Makers of duct fans, filter units and ventilated cabinets need a ready-built air mover that their fitters can screw to a plate and wire to the mains. The product is a backward-curved centrifugal fan with its own motor. It draws air in along its axis and blows it out all round its rim. It runs continuously for years in damp, slightly dusty air, and nobody services it apart from wiping the blades.

Depth is scarce in these hosts. The host supplies the inlet ring, guard, switch and fuse, and its terminal box has room for one more small electrical part. The ring is centred in the fan's mouth at fitting. The cable leaves along the mounting plate and must stay clear of everything that turns.

This is a middle-priced product: buyers compare prices, but they also pay the electricity bill. The maker builds small motors and fans. Its foundry runs a single aluminium alloy, A380, which conducts at only 23 % IACS.

| Target or limit | Value |
|---|---|
| Yearly volume | 50,000 |
| Supply | 230 V, 50 Hz, single phase |
| Free-air flow | at least 950 m³/h |
| Shut-off pressure | at least 400 Pa |
| Mains power | at most 120 W |
| Swept diameter | at most 250 mm |
| Depth from mounting plate | at most 105 mm |
| Mass without cable | at most 2.5 kg |
| Ambient | −20 to +45 °C |
| Protection when mounted | IP44 |
| Pull on the cable | 60 N |
| Mounting | four M4 screws on a 58 mm circle, reaching 5 mm past the plate |
| Host's inlet ring | 151 mm outside diameter |

The designer's answer:

**Pressure sets the speed and the wheel**

I assume a shut-off pressure of 0.8 × ½ρu², which a test must confirm. For 400 Pa the tip speed is then √(2 × 400 / (1.2 × 0.8)) = 29 m/s. A two-pole motor on 50 Hz has a field at 3,000 rpm and should run near 2,560 rpm under load. That calls for a wheel of at least 216 mm. I take 225 mm, which gives 30 m/s and about 440 Pa.

The outlet is 47 mm wide. At 950 m³/h the air leaves at 0.264 / (π × 0.225 × 0.047) = 7.9 m/s. The mouth is 155 mm, which leaves 2 mm all round the host's ring.

The loads are small. I estimate 0.23 N m in service, or 62 W at the shaft, and size the drive for a pull-out torque of 0.3 N m. Air thrust is about 10 N toward the inlet, and the rotating weight about 12 N.

**Fitting a motor into 105 mm**

| Choice | Taken | Alternative | Why it loses |
|---|---|---|---|
| Motor's place | inside the wheel, rotor outermost | behind the wheel | wheel 67 mm + wound stator 63 mm = 130 mm |
| Poles | two | four | at 250 mm and 1,500 rpm, 19.6 m/s gives about 185 Pa |
| Motor type | induction, run capacitor in the host's box | shaded pole | at about 30 % efficiency, 62 W needs some 205 W |
| | | electronic, with magnets | saves power, but adds a circuit board and magnets to a middle-priced fan that should meet 120 W without them |
| Wheel | two mouldings, welded | one moulding | the shroud covers the blades, so curved cores would have to leave between them |

The rotor's dome stands in the inlet and turns the air outward, and the air cools it. The top of the dome is the highest point, 94 mm above the plate.

**A cage from a poor conductor**

The rotor bell is cast through its core, so dome, cage and end rings are one piece. At 23 % IACS each of the 30 bars needs a large section: 5.8 × 4 mm with round ends, or 19.8 mm². An alloy of 60 % IACS would need 7.6 mm².

The main phase has about 1,500 turns. Its flux is 230 / (4.44 × 50 × 1,480 × 0.9) = 0.78 mWb per pole. Half of it passes the stator's 8.3 × 30 mm yoke at about 1.6 T. The rotor's yoke is only 7 mm deep behind the thick bars and works at about 1.85 T, close to saturation. I accept that to keep the rotor at 92 mm.

The air gap is 0.3 mm. The bearing seats, stator face and rotor bore each have a 0.03 mm position zone, so together they take up at most 3 × 0.015 = 0.045 mm of it on the radius. Play at the bearings adds some 0.03 mm.

**Carrying the rotor without end play**

Two 608 bearings sit 57 mm apart, centre to centre, in one tube of the flange, and the wheel's mass lies around them rather than overhanging. A spring between the front inner ring and the rotor's bush is compressed from 13 to 8 mm. Its rate is 81,500 × 1.2⁴ / (8 × 9.8³ × 2.5) = 9 N/mm, so it pushes with 45 N. A clip on the shaft holds the rear inner ring against that push. With the inlet up, the 12 N weight can't unload the clip. If someone mounts the fan inlet down against the instructions, the clip carries 45 + 10 + 12 = 67 N.

The stator's press fit ends 11 mm short of the front bearing seat, so that it doesn't squeeze the seat.

**Driving a plastic wheel from a hot rotor**

Plastic pressed straight onto the rotor would creep and let go. A steel ring is therefore moulded into the hub and pressed on the core with 0.1 mm interference. Taking the core as rigid, the hoop stress is 210,000 × 0.1 / 92 = 228 MPa. With a 1.25 mm wall this grips at 6 MPa, which holds tens of newton metres against 0.3. The ring's outside is still plain, though, so only shrinkage makes the plastic turn with it; knurling or notches must be added. The rotor's collar stops the hub at the right height.

Spinning stress in the plastic is about ρu² = 1,360 × 30² = 1.2 MPa. Stiffness and mould filling set the walls, not strength.

**Keeping water and wire probes out**

The bell's skirt overlaps the flange's wall by 5 mm. The gap narrows from 1.2 mm at the mouth to 0.8 mm at the wall's edge, and nothing rubs. Two 3 mm drains open into grooves that the host's plate covers. A rubber grommet seals the cable, and a snapped cap shuts the rear bore. Behind the grommet, two pairs of ribs pinch the sheath from 5.7 to 4.9 mm and take the pull. A spout then leads the cable out below the rotor's collar.

**Pieces and how they are made**

At 50,000 a year, moulds, dies and stamping tools are worth having.

| Pieces | Material | Process | What it asks of the shape |
|---|---|---|---|
| Wheel, shroud | PA6-GF30 | injection moulding; wheel round the hub ring | drafted, untwisted blades; weld tongues and grooves |
| Hub ring, bush | S355; 11SMnPb30 | turning | lead-ins |
| Shaft | C45 | turning, hardening, grinding | chamfers, groove cut soft |
| Bell, flange | A380 | die casting, then machining | draft, stock on the fits |
| Stator and rotor cores | M400-50A | stamping, stacking, grinding | webs of 1.5 sheets or more as stamped |
| Slot insulation, both winding covers, cable cover | PA6-GF30 V0 | injection moulding | thin, even, drafted walls |
| Two windings | enamelled copper | winding, varnishing | slots about half full |
| Wedges, phase papers | aramid paper | steel-rule die | flat blanks |
| Grommet | EPDM | rubber moulding | free end to bulge into |
| Dust cap | PP | injection moulding | fingers freed by slides |
| Spring | spring steel | coiling | 8 mm fitted, about 5.4 mm solid |

Bought parts are the bearings, clip, screws, toothed washer, splices, lead crimps, ring terminal, wire, lacing cord, cable and a 130 °C thermal protector laced to both phases. The cable's insulation is good for 150 °C. The 2.5 µF run capacitor isn't on this list yet and must be added: the host's terminal box has room for it, but the host doesn't supply it.

**Order of assembly**

1. Mould the insulation round the stator core. Wind the main phase, lay the papers, wind the auxiliary phase and push in the wedges. Weld on the covers, fit protector and splices, and varnish.
2. Put the grommet in the flange, feed the cable through it and screw down the earth lead, which the stator will hide. Press on the stator and close the cable cover.
3. Bond in both bearings.
4. Cast and grind the rotor, press in the shaft, then press on the welded wheel.
5. Add the spring, lower the rotor through the bearings, fit the clip from behind, and snap in the cap.

**Check against the brief**

| Target | Verdict |
|---|---|
| 50,000 a year | met by the tooled processes above |
| 950 m³/h | to be tested; estimate 1,080 |
| 400 Pa | to be tested; estimate 440 to 450 |
| 120 W at 230 V, 50 Hz | to be tested; rated 100 W |
| 250 mm diameter | met, 225 mm |
| 105 mm depth | met, 94 mm |
| 2.5 kg | met by estimate: rated 2.0 kg, but a tally of the pieces is nearer 2.3 kg; to be weighed and the rating corrected |
| −20 to +45 °C | rated −30 to +50 °C; winding temperature to be tested |
| IP44 | to be tested; the skirt's gap narrows to 0.8 mm |
| 60 N cable pull | to be tested; estimate 100 N |
| M4 on 58 mm, 5 mm reach | met, threads 10 mm deep |
| 151 mm inlet ring | met, 2 mm clearance all round |
| Cable clear of turning parts | met as far as the spout; beyond it the cable lies about 17 mm under the wheel and must be tied down |
| Years of continuous running | to be tested |
| Middle price | not costed |

**Trade-offs to tell the buyer**

- The bell has no drain, so the fan must be mounted with its shaft level or its inlet up. Buyers have yet to say whether that suits their hosts; if not, the bell needs a drain.
- The flange is earthed, but the rotor has no earth of its own. The host's guard must keep fingers off it. This hazard stays open until buyers confirm that theirs does; otherwise the rotor needs an earthing contact.
- All 20 balance-weight holes lie at one height near the top. They can't trim out a wobble between the rotor's two ends, so the wheel must sit true. The collar that seats it is as cast, so its run-out must be measured; if the wheel wobbles, machine the collar or add holes at a second height.

design.py (build123d, millimetres) builds the pieces and their assembly, and ends with product, the parts list, where each made piece names the folder of its shop programs. Its other words: bodies: what moves as one, the first standing still; joins: how the copies of a body hold; joints: a tree, each at 0 in the pose drawn; after: joints that move first; cables: drawn only; order: each copy with the way it comes from, and how far; show: about six seconds of the product at work; stands: false if it is held, hung or bolted down; mounted: what a wall, door or bench holds; along: threaded on before the wire is fixed; part_of: the larger machine; in_place: wound, tied or threaded where it sits; yearly: how many are made in a year; spec: the ratings, loads, sizes and flows of such a product; harnesses: wires and cables with their ends, holds and runs, cut to length; tolerances: datums, sizes and fits that matter, by piece.

FILE: design.py
"""Backward-curved centrifugal fan, 225 mm, on a two-pole external-rotor capacitor motor."""
from math import cos, radians, sin, tan

from build123d import *


# Heights above the mounting face
COLLAR_Z, WHEEL_Z, RING_Z, STACK_Z = 20.5, 23, 27, 35
STACK = 30
STACK_MID, STACK_TOP = STACK_Z + STACK / 2, STACK_Z + STACK
LEDGE_Z, POCKET_Z, TOP_Z = 72, 74.5, 94

# Wheel and shroud
WHEEL_R, INLET_R = 112.5, 77.5
PLATE_T, OUTLET_W = 2.5, 47
SHROUD_T, SHROUD_H, SHROUD_SLOPE, THROAT_R = 2.8, 17.5, 6, 12
RIM_W, RIM_H, LIP_ROUND = 1.9, 5.8, 0.4
BLADES, BLADE_ANGLE = 6, 26.5
CAMBER = [(64.4, -2), (91.4, 28), (110.6, 48.8)]  # radius and angle of a blade's nose, middle and tail
NOSE_T, TAIL_T, BLADE_DRAFT = 4.3, 3, 0.65
NOSE_SWEEP, NOSE_RISE = 28, 66  # half axes of the ellipse along which the nose sweeps back
TONGUE_W, TONGUE_H, TONGUE_SPAN = 1.4, 1.7, (0.3, 0.96)  # weld tongue along each blade's top, as welded
PILOT_H, FLASH_TRAP = 0.4, 0.3  # the tongue's tip, which enters the groove cold, and the room above it
MARK_R, MARK_D, MARK_W, MARK_ANGLE, RELIEF = 100.5, 9.4, 0.9, 34, 0.5
ARROW_R, ARROW_ANGLE = 104.2, 162
HUB_R, HUB_H, HUB_LIP_R, HUB_RING_R, HUB_RING_Z, HUB_RING_H = 48.8, 26, 46.3, 47.2, 12.5, 12
DRAINS, DRAIN_R, DRAIN_D = 4, 52.5, 2.5

# Rotor
ROTOR_R, LEDGE_R, DOME_FOOT_R, CROWN_R, DOME_R, CROWN_BLEND = 46, 45.7, 43.7, 19.5, 50, 5
CROWN_T, COLLAR_R = 5, 48
POCKETS, POCKET_ANGLE, POCKET_R, POCKET_W, POCKET_RAMP = 10, 14, 37, 11.8, 21
WEIGHT_R, WEIGHT_D, WEIGHT_PITCH, WEIGHT_DEPTH = 39.5, 4.3, 6, 7.5
RECESSES, RECESS_ANGLE, RECESS_R, RECESS_D, RECESS_DEPTH = 6, 16, 12.9, 8.7, 3
PIP_D, PIP_DRAFT = 3.8, 7  # what is left of the casting's pin gates
FIELD_R, FIELD_ANGLE, FIELD_ARC = 29.3, 18, 136
BARS, BAR_R, BAR, SKEW = 30, 37, (5.8, 4), 14  # bars and end rings are sized for an alloy of 23 % IACS
CORE_STOCK, CAST_STOCK, RUN_OUT = 0.1, 0.25, 1.5  # ground off the cores, and off the aluminium beside the rotor's
HUB_SEAT_H, PAINTED_R = 13, 45.85  # above its seat the hub ring clears the core's paint
BUSH_D, BUSH_L, BUSH_EDGE, BUSH_LEAD = 15, 12, 1, 0.3
BUSH_GROOVE_D, BUSH_GROOVE_W, BUSH_GROOVE_Z = 13, 3, 4
BUSH_Z = TOP_Z - BUSH_L
SHAFT_D, SHAFT_L, LEAD_IN = 7.99, 87, 0.5  # slides in the bearings, so that the spring can preload them
SHAFT_Z = TOP_Z - SHAFT_L

# Stator
STATOR_R, AIR_GAP, SHEET = 34, 0.3, 0.5
BORE_R = STATOR_R + AIR_GAP
SLOTS, SLOT_IN, SLOT_OUT, TOOTH_W, SLOT_MOUTH = 16, 21.3, 32.6, 3, 2.2
LINER, LINER_MID, END_DISC, WEDGE_T, WEDGE_W = 1.1, 1.25, 1.2, 0.5, 6.5
NECK_IN, NECK_OUT, NECK_DRAFT = 14.4, 16, 0.2
COIL_H, COIL_SPLIT_R, COIL_R = 14, 22, 30.8  # each head takes two slots' wire at half fill
COIL_LAP, PAPER_T, PAPER_ARC = 4.2, 0.3, 98  # the main coils pass under the auxiliary head, with paper between
COVER_T, COVER_R = 1.2, 32.8
SLOT_PITCH = 360 / SLOTS
DISC_Z = STACK / 2 + END_DISC
COIL_Z = DISC_Z + COIL_H
WEDGE_R = SLOT_OUT - LINER_MID - WEDGE_T
PAPER_R = COIL_SPLIT_R + PAPER_T / 2
PROTECTOR, WINDOW = (7, 15, 3.5), (9, 17)  # it lies on both heads, in a window of the cover
SPLICE, TAIL_D, CHAMBER_T, CHAMBER_H = (2.6, 5, 2), 0.8, 1, 3
SPLICES = {"main": (18.6, 90), "aux": (24.6, 86), "common": (PAPER_R, 55)}  # radius and angle
BRIDGE, BRIDGE_AT = (2.4, 8), (21, 132)  # the leads are laced to it

# Flange and bearings
BEARING_BORE, BEARING_D, BEARING_W, BEARING_SPLIT_D = 8, 22, 7, 12.5  # ISO 15 size 608, shielded
SHIELD_D, SHIELD_DEPTH = 19.2, 0.3
REAR_BEARING_Z, FRONT_BEARING_Z = 10, STACK_TOP + 2
CLIP_T, CLIP_BACK, CLIP_LUG, CLIP_EYE_D, CLIP_GROOVE_D, CLIP_GROOVE_W = 0.8, 1.5, 3.2, 1.2, 7.6, 0.9  # DIN 471 size 8
CLIP_Z = REAR_BEARING_Z - CLIP_T
FLANGE_R, FLANGE_WALL, FLOOR_T, LABYRINTH = 41.5, 2, 4.8, 0.7
FLANGE_H = RING_Z - 1.5
TUBE_R, SHOULDER_R, ABUTMENT_R, WAIST_R, WAIST_Z = 13, 14, 10, 9.3, 42
FIT_TOP = STACK_TOP - 9  # the stator's press fit ends well short of the bearing seat
TUBE_H = FRONT_BEARING_Z + BEARING_W
SPRING_D, SPRING_WIRE, SPRING_L, SPRING_FREE = 11, 1.2, BUSH_Z - TUBE_H, 13
MOUNT_PCD, MOUNT_D, MOUNT_DEPTH, BOSS_D, BOSS_H = 58, 4, 10, 9, 13  # four ISO metric M4
MOUNTS = [polar(MOUNT_PCD / 2, 45 + 90 * k) for k in range(4)]
EARTH_AT, EARTH_D, EARTH_H, WASHER_T, LUG_T = (28, 0), 4, 9.5, 0.5, 0.8  # ISO metric M4
EARTH_DEPTH = 7.2  # blind
CAP_R, CAP_H, CAP_T, CAP_Z, CAP_RIM_R, CAP_SEAT_R = 11.5, 7.5, 1.2, 0.2, 14, 14.2
FINGERS, FINGER_W, FINGER_T, BEAD, BEAD_Z, BEAD_W = 4, 5, 0.9, 0.35, 6, 2
NOTCH, NOTCH_R, NOTCH_DEPTH = (7, 4.5), 16, 2.8
WEEP_R, WEEP_D, WEEP_DEPTH = 35.5, 3, 1.5  # condensate drains, for a level shaft or the rotor on top
CABLE_D, CABLE_Z, CHANNEL_W, ENTRY_X, ENTRY_W, ENTRY_H, ENTRY_DRAFT = 5.7, 7.9, 9, -27, 25, 15, 3
CLAMP_L, CLAMP_R, CLAMP_RIB_W, PINCH = 8, 3.1, 1.8, 0.4  # facing ribs of flange and cover each sink into the sheath
CLAMP_RIBS = [ENTRY_X - CLAMP_L * k / 4 for k in (1, 3)]
GROMMET_L, GROMMET_RIB, GROMMET_RIB_W, SQUEEZE = 6, 1, 2, 0.2  # squeezed inside and out, by a fifth of its wall in all
GROMMET_X = ENTRY_X - CLAMP_L - GROMMET_L / 2
LID_SEAT, LID_T, LID_SCREW_D, LID_SCREWS = 3.4, 3.2, 3, [(-32.5, y) for y in (-7.5, 7.5)]  # ISO metric M3
LID_Z = LID_SEAT - LID_T
SPOUT_X, SPOUT_L, SPOUT_R, SPOUT_T, SPOUT_DROP = -42, 14, 3.3, 2.4, 2.4

# Fits, on the diameter
SHAFT_FIT, STATOR_FIT, HUB_FIT = 0.03, 0.03, 0.1  # interference
MELT = 0.25  # tongues and covers are moulded this much too tight, and melt in as a shear joint
SEAT_D = BEARING_D + 0.02  # room for retaining compound

# Lead ends: where each crimp begins, and the way it points
CRIMP_D, CRIMP_L, CRIMP_Z = 1.6, 8, 1
LEADS = {"brown": (-125.6, 83.7, 68), "grey": (-121.6, 84.4, 56), "black": (-105, 72, 50), "green-yellow": (-100, 88, 50)}


def turned(points):
    """The solid of revolution of an outline of (radius, height)."""
    with BuildPart() as body:
        with BuildSketch(Plane.XZ):
            with BuildLine():
                Polyline(points, close=True)
            make_face()
        revolve()
    return body.part


def tube(bore, outside, length):
    return turned([(bore / 2, 0), (outside / 2, 0), (outside / 2, length), (bore / 2, length)])


def circles(body, z):
    """A body's round edges at one height, the smallest first."""
    return body.edges().filter_by(GeomType.CIRCLE).filter_by_position(Axis.Z, z - 0.01, z + 0.01).sort_by(SortBy.RADIUS)


def under_shroud(wall=0.0):
    """The air passage, from the back plate up to a face that lies `wall` beyond the shroud's inner face."""
    lip = INLET_R + 0.9 * wall
    rise = (WHEEL_R - lip) * tan(radians(SHROUD_SLOPE))
    with BuildPart() as room:
        with BuildSketch(Plane.XZ):
            with BuildLine():
                FilletPolyline((WHEEL_R, wall), (lip + 0.3, rise + wall), (lip, SHROUD_H), radius=THROAT_R + SHROUD_T - wall)
                Polyline((lip, SHROUD_H), (0, SHROUD_H), (0, -OUTLET_W), (WHEEL_R, -OUTLET_W), (WHEEL_R, wall))
            make_face()
        revolve()
    return room.part


def camber():
    return Edge.make_three_point_arc(*(polar(*p) for p in CAMBER))


def blade():
    """A backward-curved blade with a round, swept nose, before it is trimmed to the shroud."""
    line = camber()
    stations = [(0, NOSE_T / 2), (0.5, (NOSE_T + TAIL_T) / 4), (1, TAIL_T / 2)]
    front, back = ([line @ u + (line % u).rotate(Axis.Z, side) * half for u, half in stations] for side in (-90, 90))
    with BuildPart() as body:
        with BuildSketch():
            with BuildLine():
                ThreePointArc(front)
                Line(front[2], back[2])
                ThreePointArc(back[::-1])
                Line(back[0], front[0])
            make_face()
            fillet(vertices().sort_by(Axis.Y)[2:], 0.4 * TAIL_T)
        extrude(amount=NOSE_RISE - 1.5, taper=BLADE_DRAFT)
        for angle in range(-10, 81, 10):
            z, u = NOSE_RISE * sin(radians(angle)), (NOSE_T + NOSE_SWEEP * (1 - cos(radians(angle)))) / line.length
            with BuildSketch(Plane(line @ u + (0, 0, z), line % u, (0, 0, 1))):
                Rectangle(NOSE_SWEEP + 5, 20, align=(Align.MAX, Align.CENTER))
                Circle(NOSE_T / 2 + 0.05 - z * tan(radians(BLADE_DRAFT)), mode=Mode.SUBTRACT)
        loft(mode=Mode.SUBTRACT)
    return body.part


def tongues(width, height):
    """Strips along the blade tops that reach evenly into the shroud, from the plane of its rim."""
    with BuildPart() as body:
        with BuildSketch():
            with PolarLocations(0, BLADES, BLADE_ANGLE):
                SlotArc(camber().trim(*TONGUE_SPAN), width)
        extrude(amount=SHROUD_H)
        with Locations((0, 0, height)):
            add(under_shroud(), mode=Mode.INTERSECT)
    return body.part


def make_wheel(melt=0.0):
    ring_top = HUB_RING_Z + HUB_RING_H
    with BuildPart() as wheel:
        with PolarLocations(0, BLADES, BLADE_ANGLE):
            add(blade())
        with Locations((0, 0, PLATE_T + OUTLET_W)):
            add(under_shroud(), mode=Mode.INTERSECT)
            add(tongues(TONGUE_W - melt, TONGUE_H))
            if melt:
                add(tongues(TONGUE_W + melt, TONGUE_H - PILOT_H))
        with BuildSketch(Plane.XZ):  # back plate and hub
            Polygon((ROTOR_R + 0.8, 0), (WHEEL_R, 0), (WHEEL_R - 0.1, PLATE_T), (HUB_R + 0.5, PLATE_T), (HUB_R, HUB_H), (HUB_LIP_R + 0.1, HUB_H),
                    (HUB_LIP_R, ring_top), (HUB_RING_R, ring_top), (HUB_RING_R, HUB_RING_Z), (ROTOR_R + 0.5, HUB_RING_Z), align=None)
        revolve()
        roots = wheel.faces().filter_by(Plane.XY).filter_by_position(Axis.Z, PLATE_T - 0.1, PLATE_T + 0.1)[0].inner_wires()
        fillet(roots.edges(), 1)
        with PolarLocations(DRAIN_R, DRAINS, MARK_ANGLE):
            Hole(DRAIN_D / 2)
    return wheel.part


def make_shroud():
    with BuildPart() as marks:
        with BuildSketch():
            with PolarLocations(MARK_R, BLADES, MARK_ANGLE):
                Circle(MARK_D / 2)
                Circle(MARK_D / 2 - MARK_W, mode=Mode.SUBTRACT)
        extrude(amount=RIM_H)
        add(under_shroud(SHROUD_T - RELIEF), mode=Mode.SUBTRACT)
    with BuildPart() as arrow:  # the way the wheel turns
        with BuildSketch():
            with PolarLocations(ARROW_R, 1, ARROW_ANGLE):
                Polygon((0, -6.5), (1.8, 0), (0.5, 0), (0.5, 6.5), (-0.5, 6.5), (-0.5, 0), (-1.8, 0), align=None)
        extrude(amount=RIM_H)
        add(under_shroud(SHROUD_T + RELIEF), mode=Mode.INTERSECT)
    with BuildPart() as shroud:
        add(under_shroud(SHROUD_T))
        add(turned([(WHEEL_R - RIM_W, SHROUD_T), (WHEEL_R, SHROUD_T), (WHEEL_R - 0.1, RIM_H), (WHEEL_R - RIM_W + 0.1, RIM_H)]))
        add(arrow)
        add([marks.part, under_shroud(), tongues(TONGUE_W, TONGUE_H + FLASH_TRAP)], mode=Mode.SUBTRACT)
        fillet(circles(shroud, RIM_H) + circles(shroud, SHROUD_H), LIP_ROUND)
    return shroud.part


def make_hub_ring():
    with BuildPart() as ring:
        with BuildSketch():
            Circle(HUB_RING_R)
            Circle(ROTOR_R - HUB_FIT / 2, mode=Mode.SUBTRACT)
        extrude(amount=HUB_RING_H)
        chamfer(ring.edges().group_by(Axis.Z)[0].sort_by(SortBy.RADIUS)[0], LEAD_IN)
    return ring.part


def cage_bar():
    """One skewed bar of the squirrel cage."""
    with BuildSketch() as bar_section:
        with Locations((BAR_R, 0)):
            SlotOverall(*BAR, rotation=90)
    return Solid.extrude_linear_with_rotation(bar_section.face(), (0, 0, 0), (0, 0, STACK), SKEW)


def make_rotor_core(stock=0.0):
    with BuildPart() as core:
        add(tube(2 * (BORE_R - stock), 2 * (ROTOR_R + stock), STACK))
        if not stock:
            with Locations((0, 0, HUB_SEAT_H)):
                add(tube(2 * PAINTED_R, 2 * COLLAR_R, STACK), mode=Mode.SUBTRACT)
        with PolarLocations(0, BARS):
            add(cage_bar(), mode=Mode.SUBTRACT)
    return core.part


def rotor_casting():
    """Dome, cage bars and lower end ring in one casting; its origin lies in the mounting face."""
    ceiling, boss_r = TOP_Z - CROWN_T, BUSH_D / 2 + 3
    with BuildPart() as pocket:
        with BuildSketch(Plane.YZ.offset(FIELD_R)):
            flare = POCKET_W / 2 + 10 * tan(radians(POCKET_RAMP))
            Polygon((-POCKET_W / 2, POCKET_Z), (POCKET_W / 2, POCKET_Z), (flare, POCKET_Z + 10), (-flare, POCKET_Z + 10), align=None)
            fillet(vertices().group_by(Axis.Y)[0], 1)
        extrude(amount=ROTOR_R - FIELD_R)
        add(turned([(0, POCKET_Z), (POCKET_R, POCKET_Z), (POCKET_R - 1, TOP_Z), (0, TOP_Z)]), mode=Mode.SUBTRACT)
        back_wall = pocket.faces().filter_by(GeomType.CONE).edges().filter_by(GeomType.LINE, reverse=True)
        fillet(back_wall.filter_by_position(Axis.Z, 0, POCKET_Z + 9), 0.4)
        with BuildSketch(Plane.XY.offset(POCKET_Z)):  # holes for balance weights
            with Locations((WEIGHT_R, -WEIGHT_PITCH / 2), (WEIGHT_R, WEIGHT_PITCH / 2)):
                Circle(WEIGHT_D / 2)
        extrude(amount=-WEIGHT_DEPTH, taper=4)
    with BuildPart() as recess:
        with BuildSketch(Plane.XY.offset(TOP_Z)):
            Circle(RECESS_D / 2)
        extrude(amount=-RECESS_DEPTH, taper=15)
        fillet(recess.edges().sort_by(Axis.Z)[0], 1.5)
        with BuildSketch(Plane.XY.offset(TOP_Z - RECESS_DEPTH)):
            Circle(PIP_D / 2)
        extrude(amount=RECESS_DEPTH, taper=PIP_DRAFT, mode=Mode.SUBTRACT)
    with BuildPart() as bell:
        with BuildSketch(Plane.XZ):
            with BuildLine():
                dome = RadiusArc((CROWN_R, TOP_Z), (DOME_FOOT_R, LEDGE_Z), DOME_R)
                vault = RadiusArc((CROWN_R, ceiling), (BORE_R - 0.8, STACK_MID + COIL_Z + 0.8), DOME_R - 15)
                Polyline(dome @ 1, (LEDGE_R - 0.2, LEDGE_Z), (LEDGE_R, STACK_TOP), (BORE_R - CAST_STOCK, STACK_TOP), vault @ 1)
                FilletPolyline(vault @ 0, (boss_r + 0.5, ceiling), (boss_r, BUSH_Z + 1), (BUSH_D / 2, BUSH_Z + 1), radius=1.2)
                Polyline((BUSH_D / 2, BUSH_Z + 1), (BUSH_D / 2, TOP_Z - BUSH_EDGE), (BUSH_D / 2 + 0.5, TOP_Z), dome @ 0)
            make_face()
            fillet(vertices().sort_by_distance(dome @ 0)[0], CROWN_BLEND)
            with Locations((BUSH_GROOVE_D / 2, BUSH_Z + BUSH_GROOVE_Z)):
                Rectangle(2, BUSH_GROOVE_W, align=Align.MIN)
        revolve()
        with BuildSketch(Plane.XZ.rotated((0, 0, FIELD_ANGLE))):  # sunken label field
            with BuildLine():
                floor = RadiusArc(dome @ 0 - (0, RELIEF), dome @ 1 - (0, RELIEF), DOME_R)
                Polyline(floor @ 0, (CROWN_R, TOP_Z + 1), (DOME_FOOT_R, TOP_Z + 1), floor @ 1)
            make_face()
            with Locations((CROWN_R + 0.3, 0)):
                Rectangle(FIELD_R - CROWN_R - 0.3, 2 * TOP_Z, align=Align.MIN, mode=Mode.INTERSECT)
        revolve(revolution_arc=FIELD_ARC, mode=Mode.SUBTRACT)
        with PolarLocations(0, POCKETS, POCKET_ANGLE):
            add(pocket, mode=Mode.SUBTRACT)
        dome_face = bell.faces().sort_by_distance((0, -FIELD_R, TOP_Z - CROWN_T))[0]
        fillet(dome_face.inner_wires().edges(), 0.3)
        with PolarLocations(RECESS_R, RECESSES, RECESS_ANGLE):
            add(recess, mode=Mode.SUBTRACT)
        fillet(circles(bell, TOP_Z)[RECESSES:2 * RECESSES], 0.3)
        skirt = FLANGE_R + LABYRINTH  # end ring, labyrinth skirt and the collar that stops the hub
        add(turned([(BORE_R, STACK_Z), (ROTOR_R + CAST_STOCK, STACK_Z), (ROTOR_R + 0.5, WHEEL_Z), (COLLAR_R - 0.1, WHEEL_Z), (COLLAR_R, COLLAR_Z),
                    (skirt + 0.5, COLLAR_Z), (skirt, RING_Z), (BORE_R + 0.4, RING_Z)]))
        fillet([circles(bell, RING_Z)[-1], *circles(bell, LEDGE_Z)], 0.5)
        with Locations((0, 0, STACK_Z)), PolarLocations(0, BARS):
            add(cage_bar())
    return bell.part


def make_rotor_bell():
    with BuildPart() as bell:
        add(rotor_casting())
        with Locations((0, 0, STACK_Z - RUN_OUT)):  # bore and hub seat are ground after casting, true to the bush
            Cylinder(BORE_R, STACK + 2 * RUN_OUT, align=(Align.CENTER, Align.CENTER, Align.MIN), mode=Mode.SUBTRACT)
            add(tube(2 * ROTOR_R, 2 * COLLAR_R, HUB_SEAT_H), mode=Mode.SUBTRACT)
    return bell.part


def make_bush():
    with BuildPart() as bush:
        with BuildSketch(Plane.XZ) as section:
            with Locations(((SHAFT_D - SHAFT_FIT) / 2, 0)):
                Rectangle((BUSH_D - SHAFT_D + SHAFT_FIT) / 2, BUSH_L, align=Align.MIN)
            fillet(section.vertices().group_by(Axis.Y)[-1].sort_by(Axis.X)[-1], BUSH_EDGE)
            chamfer(section.vertices().group_by(Axis.X)[0], BUSH_LEAD)
            with Locations((BUSH_GROOVE_D / 2, BUSH_GROOVE_Z)):
                Rectangle(2, BUSH_GROOVE_W, align=Align.MIN, mode=Mode.SUBTRACT)
        revolve()
    return bush.part


def make_shaft():
    with BuildPart() as shaft:
        with BuildSketch():
            Circle(SHAFT_D / 2)
        extrude(amount=SHAFT_L)
        chamfer(shaft.edges().filter_by(GeomType.CIRCLE), LEAD_IN)
        with Locations((0, 0, CLIP_Z - SHAFT_Z)):
            add(tube(CLIP_GROOVE_D, 2 * SHAFT_D, CLIP_GROOVE_W), mode=Mode.SUBTRACT)
    return shaft.part


def slot(inset=0.0):
    """Corners of a stator slot between parallel teeth, `inset` inside the iron."""
    half = radians(SLOT_PITCH / 2)
    side = [(x, x * tan(half) - (TOOTH_W / 2 + inset) / cos(half)) for x in (SLOT_IN + inset, SLOT_OUT - inset)]
    return [(x, -y) for x, y in side] + side[::-1]


def punched_slots():
    with BuildSketch() as slots:
        with PolarLocations(0, SLOTS, SLOT_PITCH / 2):
            Polygon(*slot(), align=None)
        fillet(slots.vertices(), 0.6)
    return slots.sketch


def make_stator_core(stock=0.0):
    with BuildPart() as core:
        with BuildSketch():
            Circle(STATOR_R + stock)
            Circle(TUBE_R - STATOR_FIT / 2 - stock, mode=Mode.SUBTRACT)
            add(punched_slots(), mode=Mode.SUBTRACT)
            with PolarLocations(STATOR_R, SLOTS, SLOT_PITCH / 2):
                Rectangle(6, SLOT_MOUTH, mode=Mode.SUBTRACT)
        extrude(amount=STACK / 2, both=True)
    return core.part


def make_slot_insulation():
    with BuildPart() as room:
        for z, inset in ((0, LINER_MID), (DISC_Z, LINER)):
            with BuildSketch(Plane.XY.offset(z)):
                Polygon(*slot(inset), align=None)
                with Locations((STATOR_R, 0)):
                    Rectangle(6, SLOT_MOUTH - 2 * (inset - LINER))
        loft(ruled=True)
    with BuildPart() as insulation:
        extrude(punched_slots(), STACK / 2)
        add(turned([(NECK_IN, STACK / 2), (STATOR_R - 0.6, STACK / 2), (STATOR_R - 0.7, DISC_Z), (NECK_OUT, DISC_Z),
                    (NECK_OUT - NECK_DRAFT, COIL_Z + COVER_T), (NECK_IN + NECK_DRAFT, COIL_Z + COVER_T)]))
        with PolarLocations(0, SLOTS, SLOT_PITCH / 2):
            add(room, mode=Mode.SUBTRACT)
        mirror(about=Plane.XY)
    return insulation.part


def belts(angle):
    """The slots of one phase: two opposite quarters of the stator."""
    return [Rot(Z=angle + side + (k + 0.5) * SLOT_PITCH) for side in (0, 180) for k in range(SLOTS // 4)]


def under_heads(r, angle, drop=0.0):
    """A place below the lead-side heads, from the middle of the stack; its x points outward."""
    return Location((*polar(r, angle), -COIL_Z - drop), (0, 0, angle))


def winding(angle, head_in, head_out, head_z, splice, side):
    """One phase: the coil sides in its slots, the heads that join them, and its two sleeved tails."""
    with BuildPart() as phase:
        with BuildSketch():
            with Locations(belts(angle)):
                Polygon(*slot(LINER_MID), align=None)
                with Locations((WEDGE_R + 1, 0)):
                    Rectangle(2, 10, mode=Mode.SUBTRACT)
        extrude(amount=head_z + 2)
        with BuildSketch(Plane.XZ):
            with Locations((head_in, head_z)):
                RectangleRounded(head_out - head_in, COIL_Z - head_z, 1, align=Align.MIN)
        revolve()
        mirror(about=Plane.XY)
        with Locations(under_heads(*SPLICES[splice]), under_heads(*SPLICES["common"]) * Pos(X=side * TAIL_D)):
            Cylinder(TAIL_D / 2, 2 * COVER_T)
    return phase.part


def make_main_winding():
    with BuildPart() as lap:  # the coils of one belt turn inward from their slots
        with BuildSketch(Plane.XZ):
            with Locations((NECK_OUT + 2, DISC_Z)):
                RectangleRounded(COIL_R - NECK_OUT - 2, COIL_LAP, 1, align=Align.MIN)
        revolve(revolution_arc=90)
        mirror(about=Plane.XY)
    with BuildPart() as main:
        add(winding(0, NECK_OUT, COIL_SPLIT_R, DISC_Z, "main", -1))
        with PolarLocations(0, 2):
            add(lap)
    return main.part


def make_auxiliary_winding():
    return winding(90, COIL_SPLIT_R + PAPER_T, COIL_R, DISC_Z + COIL_LAP + PAPER_T, "aux", 1)


def make_phase_collar():
    """A paper strip wrapped round the main head, notched where the coils come in."""
    with BuildPart() as collar:
        add(tube(2 * COIL_SPLIT_R, 2 * (COIL_SPLIT_R + PAPER_T), COIL_H))
        with PolarLocations(0, 2):
            Box(COIL_R, COIL_R, COIL_LAP, align=Align.MIN, mode=Mode.SUBTRACT)
    return collar.part


def make_phase_sheet():
    """Paper between one belt of main coils and the auxiliary head that crosses it."""
    with BuildPart() as sheet:
        with BuildSketch(Plane.XZ.rotated((0, 0, -PAPER_ARC / 2))):
            with Locations((COIL_SPLIT_R + PAPER_T, 0)):
                Rectangle(COIL_R - COIL_SPLIT_R - PAPER_T, PAPER_T, align=Align.MIN)
        revolve(revolution_arc=PAPER_ARC)
    return sheet.part


def make_slot_wedge():
    with BuildPart() as wedge:
        with BuildSketch():
            RectangleRounded(2 * DISC_Z, WEDGE_W, 1)
        extrude(amount=WEDGE_T)
    return wedge.part


def make_winding_cover(melt=0.0):
    """A closed cap over the heads, welded to the insulation's neck."""
    with BuildPart() as cover:
        with BuildSketch():
            Circle(COVER_R)
        extrude(amount=COIL_H + COVER_T, taper=1)
        fillet(cover.edges().sort_by(Axis.Z)[-1], 2.5)
        offset(amount=-COVER_T, openings=cover.faces().sort_by(Axis.Z)[0])
        Hole(NECK_OUT - NECK_DRAFT - melt / 2)
        chamfer(circles(cover, COIL_H)[0], 0.25)
    return cover.part


def bridge_eye():
    """The room under the lacing bridge, which is cored through the cover's roof."""
    with BuildPart() as eye:
        with BuildSketch(Plane(under_heads(*BRIDGE_AT))):
            Rectangle(BRIDGE[0] + 2, BRIDGE[1] / 2)
        extrude(amount=-2 * COVER_T, taper=5)
    return eye.part


def make_connection_cover(melt=0.0):
    """The lead-side cap, with a chamber for each splice; its origin lies in the middle of the stack."""
    with BuildPart() as cover:
        add(Location((0, 0, -DISC_Z), (180, 0, 0)) * make_winding_cover(melt))
        roofs = [Plane(under_heads(*at, COVER_T)) for at in SPLICES.values()]
        with BuildSketch(*roofs):
            with GridLocations(SPLICE[0] + CHAMBER_T, 0, 2, 1):
                RectangleRounded(CHAMBER_T, SPLICE[1] + 2, 0.3)
        extrude(amount=-CHAMBER_H)
        with BuildSketch(*roofs):  # for the tails
            RectangleRounded(SPLICE[0] - 0.1, 2 * TAIL_D, 0.3)
        extrude(amount=COVER_T, mode=Mode.SUBTRACT)
        with BuildSketch(Plane(under_heads(PAPER_R, 0))):
            RectangleRounded(*WINDOW, 1)
        extrude(amount=-COVER_T, mode=Mode.SUBTRACT)
        with BuildSketch(Plane(under_heads(*BRIDGE_AT, COVER_T))):
            RectangleRounded(*BRIDGE, 0.5)
        extrude(amount=-2 * COVER_T, taper=3)
        add(bridge_eye(), mode=Mode.SUBTRACT)
    return cover.part


def arch(r, foot):
    """A round-topped opening about the cable's axis, drafted down to `foot`."""
    with BuildSketch() as outline:
        with BuildLine():
            ThreePointArc((r, 0), (0, r), (-r, 0))
            Polyline((-r, 0), (-r - 0.3, foot), (r + 0.3, foot), (r, 0))
        make_face()
    return outline.sketch


def grommet_seat(grow=0.0, run_out=3):
    """The ribbed arch that the grommet fills, about the cable's axis."""
    body_r, foot = CHANNEL_W / 2 + grow, LID_SEAT - CABLE_Z - grow
    with BuildPart() as seat:
        for r, length, more in ((body_r, GROMMET_L, run_out), (body_r + GROMMET_RIB, GROMMET_RIB_W, 0)):
            with BuildSketch(Plane.YZ.offset(length / 2)):
                add(arch(r, foot))
            extrude(amount=-length - more)
    return seat.part


def lid_outline(play):
    with BuildSketch() as outline:
        with Locations((ENTRY_X - play, 0)):
            RectangleRounded(20, ENTRY_W - 2 * play, 2, align=(Align.MAX, Align.CENTER))
    return outline.sketch


def cable_entry():
    """The flange's recess for the cable cover, the grommet's seat and the clamp's two ribs."""
    flanks = [ENTRY_X, *(x + side * CLAMP_RIB_W / 2 for x in CLAMP_RIBS for side in (1, -1)), ENTRY_X - CLAMP_L]
    gaps = zip(flanks[::2], flanks[1::2])
    with BuildPart() as entry:
        with Locations((GROMMET_X, 0, CABLE_Z)):
            add(grommet_seat())
        draft(entry.faces().filter_by(Axis.X), Plane.XY.offset(CABLE_Z + CHANNEL_W / 2 + GROMMET_RIB), ENTRY_DRAFT)
        for r, x0, x1 in ((CABLE_D / 2 - PINCH, ENTRY_X, ENTRY_X - CLAMP_L), *((CLAMP_R, *gap) for gap in gaps)):
            with BuildSketch(Plane.YZ.offset(x0)), Locations((0, CABLE_Z)):
                add(arch(r, LID_SEAT - CABLE_Z))
            extrude(amount=x1 - x0)
        draft(entry.faces().filter_by(Axis.X).sort_by(Axis.X)[-1], Plane.XY.offset(LID_SEAT), ENTRY_DRAFT)  # inner mouth
        draft(entry.faces().filter_by(Axis.X), Plane.XY.offset(CABLE_Z), ENTRY_DRAFT)  # rib flanks
        with BuildSketch(Plane.XY.offset(LID_SEAT)):
            add(lid_outline(0))
        extrude(amount=-LID_SEAT - 1, taper=-ENTRY_DRAFT)
    return entry.part


def face_recesses():
    """Room for a screwdriver under the dust cap's rim, and two drains that lead out over the host's plate."""
    with BuildPart() as recesses:
        with BuildSketch(Plane((NOTCH_R, 0, NOTCH_DEPTH))):
            RectangleRounded(*NOTCH, 1)
        extrude(amount=-NOTCH_DEPTH - 1, taper=-5)
        with BuildSketch(Plane.XY.offset(WEEP_DEPTH)):
            with PolarLocations(WEEP_R + 5, 2, 90):
                SlotCenterToCenter(10, WEEP_D + 1)
        extrude(amount=-WEEP_DEPTH - 1, taper=-5)
        with BuildSketch(Plane.XY.offset(FLOOR_T)):
            with PolarLocations(WEEP_R, 2, 90):
                Circle(WEEP_D / 2)
        extrude(amount=WEEP_DEPTH - FLOOR_T, taper=-5)
    return recesses.part


def flange_casting():
    """The flange without its tapped holes."""
    seat, rear, wall = SEAT_D / 2, REAR_BEARING_Z, FLANGE_R - FLANGE_WALL
    with BuildPart() as flange:
        with BuildSketch():  # block over the cable entry
            add(lid_outline(0.5))
        extrude(amount=ENTRY_H, taper=3)
        Cylinder(FLANGE_R, 2 * ENTRY_H, mode=Mode.INTERSECT)
        with BuildSketch(Plane.XZ) as section:
            Polygon((CAP_R, CAP_Z + CAP_T), (CAP_SEAT_R, CAP_Z + CAP_T), (CAP_SEAT_R, 0),
                    (FLANGE_R, 0), (FLANGE_R, FLANGE_H), (wall, FLANGE_H), (wall - 0.7, FLOOR_T),
                    (SHOULDER_R + 0.6, FLOOR_T), (SHOULDER_R, STACK_Z), (TUBE_R, STACK_Z), (TUBE_R, FIT_TOP),
                    (TUBE_R - 0.2, FIT_TOP + 1), (TUBE_R - 0.2, TUBE_H), (seat + LEAD_IN, TUBE_H), (seat, TUBE_H - LEAD_IN),
                    (seat, FRONT_BEARING_Z), (ABUTMENT_R, FRONT_BEARING_Z), (WAIST_R, WAIST_Z), (ABUTMENT_R, rear + BEARING_W),
                    (seat, rear + BEARING_W), (seat, rear - LEAD_IN), (CAP_R, rear - 2 * LEAD_IN), align=None)
            fillet(section.vertices().group_by(Axis.Y)[2], 1.5)
            with Locations((CAP_R, BEAD_Z + BEAD_W / 2)):
                Rectangle(2 * BEAD + 0.2, BEAD_W, mode=Mode.SUBTRACT)
        revolve()
        for places, height in ((MOUNTS, BOSS_H), ([EARTH_AT], EARTH_H)):
            with BuildSketch(Plane.XY.offset(height)):
                with Locations(places):
                    Circle(BOSS_D / 2)
            extrude(amount=FLOOR_T - height, taper=-3)
        add([face_recesses(), cable_entry()], mode=Mode.SUBTRACT)
    return flange.part


def make_motor_flange():
    with BuildPart() as flange:
        add(flange_casting())
        with Locations(MOUNTS):
            Hole(MOUNT_D / 2, MOUNT_DEPTH)
        with Locations((*EARTH_AT, EARTH_H)):
            Hole(EARTH_D / 2, EARTH_DEPTH)
        with Locations(LID_SCREWS):
            Hole(LID_SCREW_D / 2, MOUNT_DEPTH + 1)
    return flange.part


def make_grommet():
    with BuildPart() as grommet:
        add(grommet_seat(SQUEEZE, run_out=0))
        with Locations(Plane.YZ):
            Hole(CABLE_D / 2 - SQUEEZE)
    return grommet.part


def spout(r, start):
    """An arch about the cable that sinks toward its mouth, from the cover's outer face; its ends are drafted."""
    with BuildPart() as body:
        with BuildSketch(Plane.YZ.offset(SPOUT_X - SPOUT_L)), Locations((0, CABLE_Z - LID_Z - SPOUT_DROP)):
            add(arch(r, -CABLE_Z - 1))
        extrude(amount=SPOUT_L + 2, dir=(SPOUT_L, 0, SPOUT_DROP))
        split(bisect_by=Plane.XY)
        for x, way in ((start, -1), (SPOUT_X - SPOUT_L, 1)):
            split(bisect_by=Plane((x, 0, 0), z_dir=(way, 0, -0.07)))
    return body.part


def spout_bore():
    return spout(SPOUT_R, SPOUT_X + 0.5)


def make_cable_cover():
    """Clamps the cable, and leads it under the rotor's collar and down to the host's plate."""
    with BuildPart() as cover:
        with BuildSketch():
            add(lid_outline(0.2))
        extrude(amount=LID_T)
        add(spout(SPOUT_R + SPOUT_T, SPOUT_X))
        add(spout_bore(), mode=Mode.SUBTRACT)
        with BuildSketch(Plane.XY.offset(LID_T)), Locations([(x, 0) for x in CLAMP_RIBS]):
            Rectangle(CLAMP_RIB_W, CABLE_D - 2 * PINCH)
        extrude(amount=CABLE_Z - CABLE_D / 2 + PINCH - LID_SEAT, taper=3)
        fillet(cover.edges(Select.LAST).group_by(Axis.Z)[-1], 0.4)
        with Locations(LID_SCREWS), Locations(Rot(X=180)):  # ISO 10642 heads
            CounterSinkHole(1.7, 1.12 * LID_SCREW_D, counter_sink_angle=90)
    return cover.part


def make_dust_cap():
    """A disc whose rim seats in the flange, held by springy fingers."""
    r, bead = CAP_R - 0.05, BEAD_Z - CAP_Z
    with BuildPart() as cap:
        add(turned([(r - FINGER_T - 0.1, CAP_T), (r, CAP_T), (r, bead), (r + BEAD, bead + BEAD), (r + BEAD, bead + 2 * BEAD),
                    (r - 0.15, CAP_H), (r - FINGER_T + 0.05, CAP_H)]))
        with BuildSketch(Plane.XY.offset(CAP_T)):
            with PolarLocations(r, FINGERS, 45):
                Rectangle(FINGER_W, FINGER_W)
        extrude(amount=CAP_H, taper=3, mode=Mode.INTERSECT)
        with BuildSketch():
            Circle(CAP_RIM_R)
        extrude(amount=CAP_T)
    return cap.part


def make_preload_spring():
    return tube(SPRING_D - 2 * SPRING_WIRE, SPRING_D, SPRING_L)


def ball_track():
    return Pos(Z=BEARING_W / 2) * Torus((BEARING_BORE + BEARING_D) / 4, 2)


def make_bearing_inner_ring():
    return tube(BEARING_BORE, BEARING_SPLIT_D, BEARING_W) - ball_track()


def make_bearing_outer_ring():
    shields = Pos(Z=SHIELD_DEPTH) * tube(BEARING_SPLIT_D + 0.5, SHIELD_D, BEARING_W - 2 * SHIELD_DEPTH)
    return tube(SHIELD_D, BEARING_D, BEARING_W) + shields + ball_track()


def make_retaining_clip():
    r = CLIP_GROOVE_D / 2
    with BuildPart() as clip:
        with BuildSketch():
            with Locations((-0.3, 0)):
                Circle(r + CLIP_BACK - 0.3)
            with PolarLocations(r + CLIP_LUG - CLIP_EYE_D, 2, -20, 80):  # lugs for the pliers
                with Locations((-1, 0)):
                    SlotCenterToCenter(2, 2 * CLIP_EYE_D)
                Circle(CLIP_EYE_D / 2, mode=Mode.SUBTRACT)
            Circle(r, mode=Mode.SUBTRACT)
            Rectangle(2 * r, 1, align=(Align.MIN, Align.CENTER), mode=Mode.SUBTRACT)
        extrude(amount=CLIP_T)
    return clip.part


def make_splice():
    with BuildPart() as splice:
        Box(*SPLICE, align=(Align.CENTER, Align.CENTER, Align.MAX))
        fillet(splice.edges().filter_by(Axis.Y).group_by(Axis.Z)[0], 0.8)
    return splice.part


def make_thermal_protector():
    with BuildPart() as protector:
        Box(*PROTECTOR, align=(Align.CENTER, Align.CENTER, Align.MAX))
        fillet(protector.edges().filter_by(Axis.Y), 1)
    return protector.part


def make_earth_screw():  # ISO 7045 M4 x 6
    return turned([(0, -6), (2, -6), (2, 0), (4, 0), (4, 1.4), (2.5, 3.1), (0, 3.1)])


def make_toothed_washer():  # DIN 6797
    return tube(4.3, 8, WASHER_T)


def make_cover_screw():  # ISO 10642 M3 x 8
    return turned([(0, -8), (1.5, -8), (1.5, -1.86), (3.36, 0), (0, 0)])


def make_lead_crimp():
    with BuildPart() as crimp:
        Cylinder(CRIMP_D / 2 - 0.15, CRIMP_L, align=(Align.CENTER, Align.CENTER, Align.MIN))
        with Locations([(0, 0, 0.5 + k * (CRIMP_L - 1) / 4) for k in range(5)]):
            Cylinder(CRIMP_D / 2, 1)
    return crimp.part

if __name__ == "__main__":
    wedge, screw, crimp = make_slot_wedge(), make_cover_screw(), make_lead_crimp()
    collar, sheet, splice = make_phase_collar(), make_phase_sheet(), make_splice()
    stack_ends = [Pos(Z=STACK_MID + DISC_Z), Location((0, 0, STACK_MID - DISC_Z), (180, 0, 90))]
    inner, outer = make_bearing_inner_ring(), make_bearing_outer_ring()
    assembly = Compound(children=[
        Location() * make_motor_flange(),  # Motor flange-1
        Pos(Z=STACK_MID) * make_stator_core(),  # Stator core-1
        Pos(Z=STACK_MID) * make_slot_insulation(),  # Slot insulation-1
        Pos(Z=STACK_MID) * make_main_winding(),  # Main winding-1
        Pos(Z=STACK_MID) * make_auxiliary_winding(),  # Auxiliary winding-1
        *[place * Location((0, 0, STACK_MID), (0, 90, 0)) * wedge for place in PolarLocations(WEDGE_R, SLOTS, SLOT_PITCH / 2)],  # Slot wedge
        *[end * collar for end in stack_ends],  # Phase collar
        *[end * Location((0, 0, COIL_LAP), (0, 0, angle)) * sheet for end in stack_ends for angle in (45, 225)],  # Phase sheet
        stack_ends[0] * make_winding_cover(),  # Winding cover-1
        Pos(Z=STACK_MID) * make_connection_cover(),  # Connection cover-1
        *[Pos(Z=STACK_MID) * under_heads(*at, COVER_T) * splice for at in SPLICES.values()],  # Splice
        Pos(Z=STACK_MID) * under_heads(PAPER_R, 0) * make_thermal_protector(),  # Thermal protector-1
        Pos(*EARTH_AT, EARTH_H) * make_toothed_washer(),  # Toothed washer-1
        Pos(*EARTH_AT, EARTH_H + WASHER_T + LUG_T) * make_earth_screw(),  # Earth screw-1
        Pos(GROMMET_X, 0, CABLE_Z) * make_grommet(),  # Grommet-1
        Pos(Z=LID_Z) * make_cable_cover(),  # Cable cover-1
        *[Location((x, y, LID_Z), (180, 0, 0)) * screw for x, y in LID_SCREWS],  # Cover screw, thread lock
        *[Pos(Z=z) * outer for z in (REAR_BEARING_Z, FRONT_BEARING_Z)],  # Bearing outer ring
        *[Pos(Z=z) * inner for z in (REAR_BEARING_Z, FRONT_BEARING_Z)],  # Bearing inner ring
        Pos(Z=STACK_Z) * make_rotor_core(),  # Rotor core-1
        Location() * make_rotor_bell(),  # Rotor bell-1
        Pos(Z=BUSH_Z) * make_bush(),  # Bush-1
        Pos(Z=SHAFT_Z) * make_shaft(),  # Shaft-1
        Pos(Z=TUBE_H) * make_preload_spring(),  # Preload spring-1
        Pos(Z=CLIP_Z) * make_retaining_clip(),  # Retaining clip-1
        Pos(Z=CAP_Z) * make_dust_cap(),  # Dust cap-1
        Pos(Z=WHEEL_Z + HUB_RING_Z) * make_hub_ring(),  # Hub ring-1
        Pos(Z=WHEEL_Z) * make_wheel(),  # Wheel-1
        Pos(Z=WHEEL_Z + PLATE_T + OUTLET_W) * make_shroud(),  # Shroud-1
        *[Location((x, y, CRIMP_Z), (0, 0, way)) * Rot(Y=90) * crimp for x, y, way in LEADS.values()],  # Lead crimp
    ])

BLACK, BLUE = "#161616 plastic", "#123a9c paint"
WEDGES = [f"Slot wedge-{k + 1}" for k in range(SLOTS)]
PHASES = ["Main winding-1", "Auxiliary winding-1"]
PAPERS = [f"Phase sheet-{k}" for k in (1, 2, 3, 4)] + ["Phase collar-1", "Phase collar-2"]
SLEEVES = [f"Splice-{k + 1}" for k in range(len(SPLICES))]
COIL_FOOT = STACK_MID - COIL_Z
SPLICE_Z = COIL_FOOT - COVER_T - SPLICE[2] / 2
SPOUT_WAY = [[SPOUT_X - 1 - k * SPOUT_L, 0, CABLE_Z - k * SPOUT_DROP] for k in (0, 1.9)]
CABLE_LOOP = [[*polar(94 + k, 160 - 15 * k), 3.2] for k in range(23)]
# Live passes through the protector to both phases; Z returns through a 2.5 uF run capacitor.
# PE earths the flange; the rotor has no earth of its own. Capacitor, fuse, inlet ring and guard are the host's.
CORES = [("L", "grey", 0.6, "protector.1"), ("N", "black", 0.4, "main.1"), ("Z", "brown", 0.3, "aux.1"), ("PE", "green-yellow", 0, "earth.1")]
UP, DOWN = [0, 0, 1], [0, 0, -1]

product = {
    "name": "Backward-curved centrifugal fan with external-rotor motor",
    "yearly": 50000,
    "pieces": {
        "Wheel": {"folder": "wheel", "material": "PA6-GF30", "finish": BLACK},
        "Shroud": {"folder": "shroud", "material": "PA6-GF30", "finish": BLACK},
        "Hub ring": {"folder": "hub_ring", "material": "structural steel S355", "finish": "zinc steel"},
        "Rotor bell": {"folder": "rotor_bell", "material": "aluminium A380", "finish": BLUE},
        "Rotor core": {"folder": "rotor_core", "material": "electrical steel M400-50A", "finish": BLUE},  # painted only above the hub seat
        "Bush": {"folder": "bush", "material": "free-cutting steel 11SMnPb30", "finish": BLUE},  # painted on its outer end only
        "Shaft": {"folder": "shaft", "material": "steel C45", "finish": BLUE},  # painted on its outer end only
        "Preload spring": {"folder": "preload_spring", "material": "spring steel", "finish": "steel"},
        "Motor flange": {"folder": "motor_flange", "material": "aluminium A380", "finish": "aluminium"},
        "Stator core": {"folder": "stator_core", "material": "electrical steel M400-50A", "finish": "steel"},
        "Slot insulation": {"folder": "slot_insulation", "material": "PA6-GF30 V0", "finish": "white plastic"},
        "Main winding": {"folder": "main_winding", "material": "copper winding", "finish": "copper"},
        "Auxiliary winding": {"folder": "auxiliary_winding", "material": "copper winding", "finish": "copper"},
        "Slot wedge": {"folder": "slot_wedge", "material": "aramid paper", "finish": "#e6dcc0 plastic"},
        "Phase collar": {"folder": "phase_collar", "material": "aramid paper", "finish": "#e6dcc0 plastic"},
        "Phase sheet": {"folder": "phase_sheet", "material": "aramid paper", "finish": "#e6dcc0 plastic"},
        "Winding cover": {"folder": "winding_cover", "material": "PA6-GF30 V0", "finish": BLACK},
        "Connection cover": {"folder": "connection_cover", "material": "PA6-GF30 V0", "finish": BLACK},
        "Grommet": {"folder": "grommet", "material": "rubber EPDM", "finish": "black rubber"},
        "Cable cover": {"folder": "cable_cover", "material": "PA6-GF30 V0", "finish": BLACK},
        "Dust cap": {"folder": "dust_cap", "material": "PP", "finish": BLACK},
        "Bearing outer ring": {"bought": "BEARING 608"},
        "Bearing inner ring": {"bought": "BEARING 608"},
        "Retaining clip": {"bought": "circlip DIN 471 8 x 0.8", "material": "spring steel", "finish": "blackened steel", "grams": 0.16},
        "Earth screw": {"bought": "ISO7045 M4x6"},
        "Toothed washer": {"bought": "toothed lock washer DIN 6797 A 4.3", "material": "spring steel", "finish": "zinc steel", "grams": 0.1},
        "Cover screw, thread lock": {"bought": "ISO10642 M3x8", "finish": "zinc steel"},  # with a pre-applied locking patch
        "Thermal protector": {"bought": "bimetal thermal protector 250 V 2.5 A, opens at 130 C, insulated", "material": "PBT-GF30", "finish": "white plastic", "grams": 1.5},
        "Splice": {"bought": "hot-crimp splice for enamelled wire, 0.5 mm2", "material": "brass C260", "finish": "brass", "grams": 0.1},
        "Lead crimp": {"bought": "wire end crimp 0.5 mm2", "material": "brass C260", "finish": "brass", "grams": 0.1},
    },
    "bodies": {
        "stator": ["Motor flange-1"],
        "rotor": ["Rotor bell-1", "Rotor core-1", "Bush-1", "Shaft-1", "Preload spring-1", "Retaining clip-1",
                  "Bearing inner ring-1", "Bearing inner ring-2", "Hub ring-1", "Wheel-1", "Shroud-1"],
    },
    "joins": [
        ["Stator core-1", "Motor flange-1", "press"],
        ["Slot insulation-1", "Stator core-1", "overmould"],
        *[[phase, "Slot insulation-1", "glue"] for phase in PHASES],  # baked varnish, also for the wedges
        *[[wedge, PHASES[k // 4 % 2], "glue"] for k, wedge in enumerate(WEDGES)],
        *[[paper, "Main winding-1", "glue"] for paper in PAPERS],
        *[["Thermal protector-1", phase, "glue"] for phase in PHASES],  # laced on and varnished
        *[[cover, "Slot insulation-1", "weld"] for cover in ("Winding cover-1", "Connection cover-1")],  # ultrasonic, on the necks, before the varnish
        *[[sleeve, "Connection cover-1", "glue"] for sleeve in SLEEVES],  # pushed into their chambers and varnished
        *[[f"Bearing outer ring-{k}", "Motor flange-1", "glue"] for k in (1, 2)],  # retaining compound for 150 C
        ["Dust cap-1", "Motor flange-1", "snap"],  # its barbs are ramped both ways, to be prised off at the notch
        ["Rotor bell-1", "Rotor core-1", "overmould"],
        ["Rotor bell-1", "Bush-1", "overmould"],
        ["Shaft-1", "Bush-1", "press"],
        ["Retaining clip-1", "Shaft-1", "snap"],
        ["Wheel-1", "Hub ring-1", "overmould"],
        ["Hub ring-1", "Rotor core-1", "press"],
        ["Shroud-1", "Wheel-1", "weld"],  # ultrasonic, a shear joint along each blade
    ],
    "joints": [{"name": "spin", "type": "hinge", "on": "stator", "moves": "rotor", "at": [0, 0, STACK_MID], "axis": DOWN}],
    "order": [
        {"group": "wound stator", "steps": [
            {"put": ["Stator core-1"]},
            {"put": ["Slot insulation-1"], "from": UP, "travel": 80},  # moulded round the core, not pushed on
            {"put": ["Main winding-1"], "in_place": "wound"},
            {"put": PAPERS[:2], "from": UP, "travel": 20},
            {"put": PAPERS[2:4], "from": DOWN, "travel": 20},
            {"put": ["Phase collar-1"], "from": UP, "travel": 20},
            {"put": ["Phase collar-2"], "from": DOWN, "travel": 20},
            {"put": ["Auxiliary winding-1"], "in_place": "wound"},
            {"put": WEDGES, "from": UP, "travel": 55},
            {"put": ["Winding cover-1"], "from": UP, "travel": 20},
            {"put": ["Connection cover-1"], "from": DOWN, "travel": 20},
            {"put": ["Thermal protector-1", *SLEEVES], "from": DOWN, "travel": 10}]},
        {"group": "impeller", "steps": [
            {"put": ["Hub ring-1"]},
            {"put": ["Wheel-1"], "from": UP, "travel": 80},  # moulded round the ring, not pushed on
            {"put": ["Shroud-1"], "from": UP, "travel": 25}]},
        {"group": "cast rotor", "steps": [
            {"put": ["Rotor core-1", "Bush-1"]},
            {"put": ["Rotor bell-1"], "from": UP, "travel": 80},  # cast round core and bush, not pushed on
            {"put": ["Shaft-1"], "from": DOWN, "travel": 90},  # pressed flush, until it meets the flat anvil that the bush lies on
            {"put": ["@impeller"], "from": UP, "travel": 80},
            {"put": ["Preload spring-1"], "from": DOWN, "travel": 90}]},
        {"put": ["Motor flange-1"]},
        {"put": ["Grommet-1"], "from": DOWN, "travel": 15},  # the cable's free end is then fed through it from inside
        {"put": ["Toothed washer-1"], "from": UP, "travel": 25},
        {"put": ["Earth screw-1"], "from": UP, "travel": 25},
        {"put": ["@wound stator"], "from": UP, "travel": 65},
        {"put": ["Cable cover-1"], "path": [[0, 0, -3], [-20, 0, 0]]},  # slid along the cable
        {"put": [f"Cover screw, thread lock-{k}" for k in (1, 2)], "from": DOWN, "travel": 12},
        {"put": [f"Lead crimp-{k + 1}" for k in range(len(LEADS))], "from": UP, "travel": 10},  # crimped on the free ends, which hang loose
        {"put": ["Bearing outer ring-1", "Bearing inner ring-1"], "from": DOWN, "travel": 20},
        {"put": ["Bearing outer ring-2", "Bearing inner ring-2"], "from": UP, "travel": 20},
        {"put": ["@cast rotor"], "from": UP, "travel": 90},
        {"put": ["Retaining clip-1"], "from": DOWN, "travel": 15},  # opened with pliers, the rotor pressed down
        {"put": ["Dust cap-1"], "from": DOWN, "travel": 10},
    ],
    "harnesses": [{
        "name": "Motor cable",
        "after": "@wound stator",
        "ends": {  # each splice is crimped hot on its lead and tails, which burns off their enamel
            **{name: {"on": sleeve, "by": "weld", "at": [*Vector(*polar(r, angle), SPLICE_Z) + polar(SPLICE[1] / 2, angle + way)], "out": [*polar(1, angle + way), 0], "after": sleeve}
               for (name, (r, angle)), sleeve, way in zip(SPLICES.items(), SLEEVES, (90, 90, -90))},
            "protector": {"on": "Thermal protector-1", "by": "weld", "at": [PAPER_R, PROTECTOR[1] / 2, COIL_FOOT - PROTECTOR[2] + 1], "out": [0, 1, 0], "row": [-1, 0, 0], "pitch": 3,
                          "after": "Thermal protector-1"},
            "earth": {"on": "Earth screw-1", "by": "ring M4", "at": [*EARTH_AT, EARTH_H + WASHER_T], "out": [-0.6, -0.8, 0], "row": UP, "after": "Earth screw-1"},
            "inside": {"by": "strip", "at": [ENTRY_X + 3, 0, CABLE_Z], "along": [1, 0, 0]},
            "outside": {"by": "strip", "at": [-121.6, 34.2, 3.2], "along": [0.2, -1, 0]},
            **{colour: {"on": f"Lead crimp-{k + 1}", "by": "open", "at": [x, y, CRIMP_Z], "out": [*polar(-1, way), 0]} for k, (colour, (x, y, way)) in enumerate(LEADS.items())},
        },
        "holds": {"grip": {"by": "Cable cover-1", "at": [CLAMP_RIBS[1], 0, CABLE_Z], "along": [1, 0, 0], "after": "Cable cover-1"},
                  "seal": {"by": "Grommet-1", "at": [GROMMET_X, 0, CABLE_Z], "along": [1, 0, 0], "after": "Cable cover-1"},
                  "lacing": {"tie": "Connection cover-1", "at": [*polar(*BRIDGE_AT), COIL_FOOT - 3 * COVER_T - 2.1], "along": [*polar(1, BRIDGE_AT[1] - 90), 0],
                             "after": "Thermal protector-1"}},  # polyester cord
        "runs": [
            ["inside", 23, [-18, 6, 10], "lacing"], ["lacing", 12, "main"], ["lacing", 17, "aux"],
            ["lacing", 53, [0, 23, 13.5], [17, 22, 15], "protector"], ["protector", 11, "common"],
            ["inside", 90, [-17, -13, 7.5], [0, -33, 7], [13, -15, 9], "earth"],
            {"via": ["inside", 9, "grip", 5, "seal"], "dressed": True},  # laid straight through the clamp
            {"via": ["seal", 0, *SPOUT_WAY, *CABLE_LOOP, "outside"], "dressed": True},
            ["outside", 50.5, "brown"], ["outside", 52, "grey"], ["outside", 44, "black"], ["outside", 62, "green-yellow"],
        ],
        "cables": [{"kind": "4x0.5 XLPE cable", "d": CABLE_D, "from": "outside", "to": "inside",  # for 150 C, above the protector's 130
                    "cores": [[net, str(k + 1), str(k + 1), colour, amps] for k, (net, colour, amps, end) in enumerate(CORES)]}],
        "wires": [*[[net, f"{colour}.1", f"outside.{k + 1}", f"0.5 mm2 {colour} XLPE", amps] for k, (net, colour, amps, end) in enumerate(CORES)],
                  *[[net, f"inside.{k + 1}", end, f"0.5 mm2 {colour} XLPE", amps] for k, (net, colour, amps, end) in enumerate(CORES)],
                  ["U1", "protector.2", "common.1", "AWG24 white PTFE", 0.6]],
    }],
    "tolerances": {
        "Shaft": {"features": [{"at": [SHAFT_D / 2, 0, SHAFT_L / 2], "size": "h5", "ra": 0.4},
                               {"at": [CLIP_GROOVE_D / 2, 0, CLIP_Z - SHAFT_Z + CLIP_T / 2], "size": "h10"}]},
        "Bush": {"features": [{"at": [(SHAFT_D - SHAFT_FIT) / 2, 0, BUSH_L / 2], "size": "H6"}]},
        "Motor flange": {"datums": [[0, MOUNT_PCD / 2, 0], [TUBE_R, 0, STACK_MID]],
                         "features": [{"at": [TUBE_R, 0, STACK_MID], "size": "h6"},
                                      *[{"at": [SEAT_D / 2, 0, z + BEARING_W / 2], "size": "H6", "position": 0.03, "ra": 1.6} for z in (REAR_BEARING_Z, FRONT_BEARING_Z)]]},
        "Stator core": {"features": [{"at": [TUBE_R - STATOR_FIT / 2, 0, 0], "size": "H6"}, {"at": [STATOR_R, 0, 0], "size": "h7", "position": 0.03}]},
        "Rotor core": {"features": [{"at": [ROTOR_R, 0, HUB_SEAT_H / 2], "size": "h6"}, {"at": [BORE_R, 0, STACK / 2], "size": "H7", "position": 0.03}]},
        "Hub ring": {"features": [{"at": [ROTOR_R - HUB_FIT / 2, 0, HUB_RING_H / 2], "size": "H7"}]},
    },
    "show": [{"move": {"spin": 180}, "seconds": 1.5, "steady": True}, {"move": {"spin": 1080}, "seconds": 4.5, "steady": True}],
    "stands": False,
    "mounted": ["Motor flange-1"],
    "part_of": "ventilation unit",
    "spec": {  # at 50 Hz; standard bearing grease sets the lowest temperature
        "volts": 230, "watts": 100, "rpm": 2560, "ip": 44, "celsius": [-30, 50], "grams": 2000, "size": [None, 2 * WHEEL_R, TOP_Z],
        "mates": [["Motor flange-1", f"PCD {MOUNT_PCD}"], ["Motor flange-1", "M4"]],
        "loads": [{"joint": "spin", "newton_metres": 0.3}, {"on": "Wheel-1", "newtons": 10, "way": UP}],  # its pull-out torque; at 2560 rpm and 100 W it gives 0.23 N m
        "flows": [{"of": "air", "bar": 0.0045, "in": [60, 0, TOP_Z - 8], "out": [110, 0, WHEEL_Z + 25]}],
    },
}
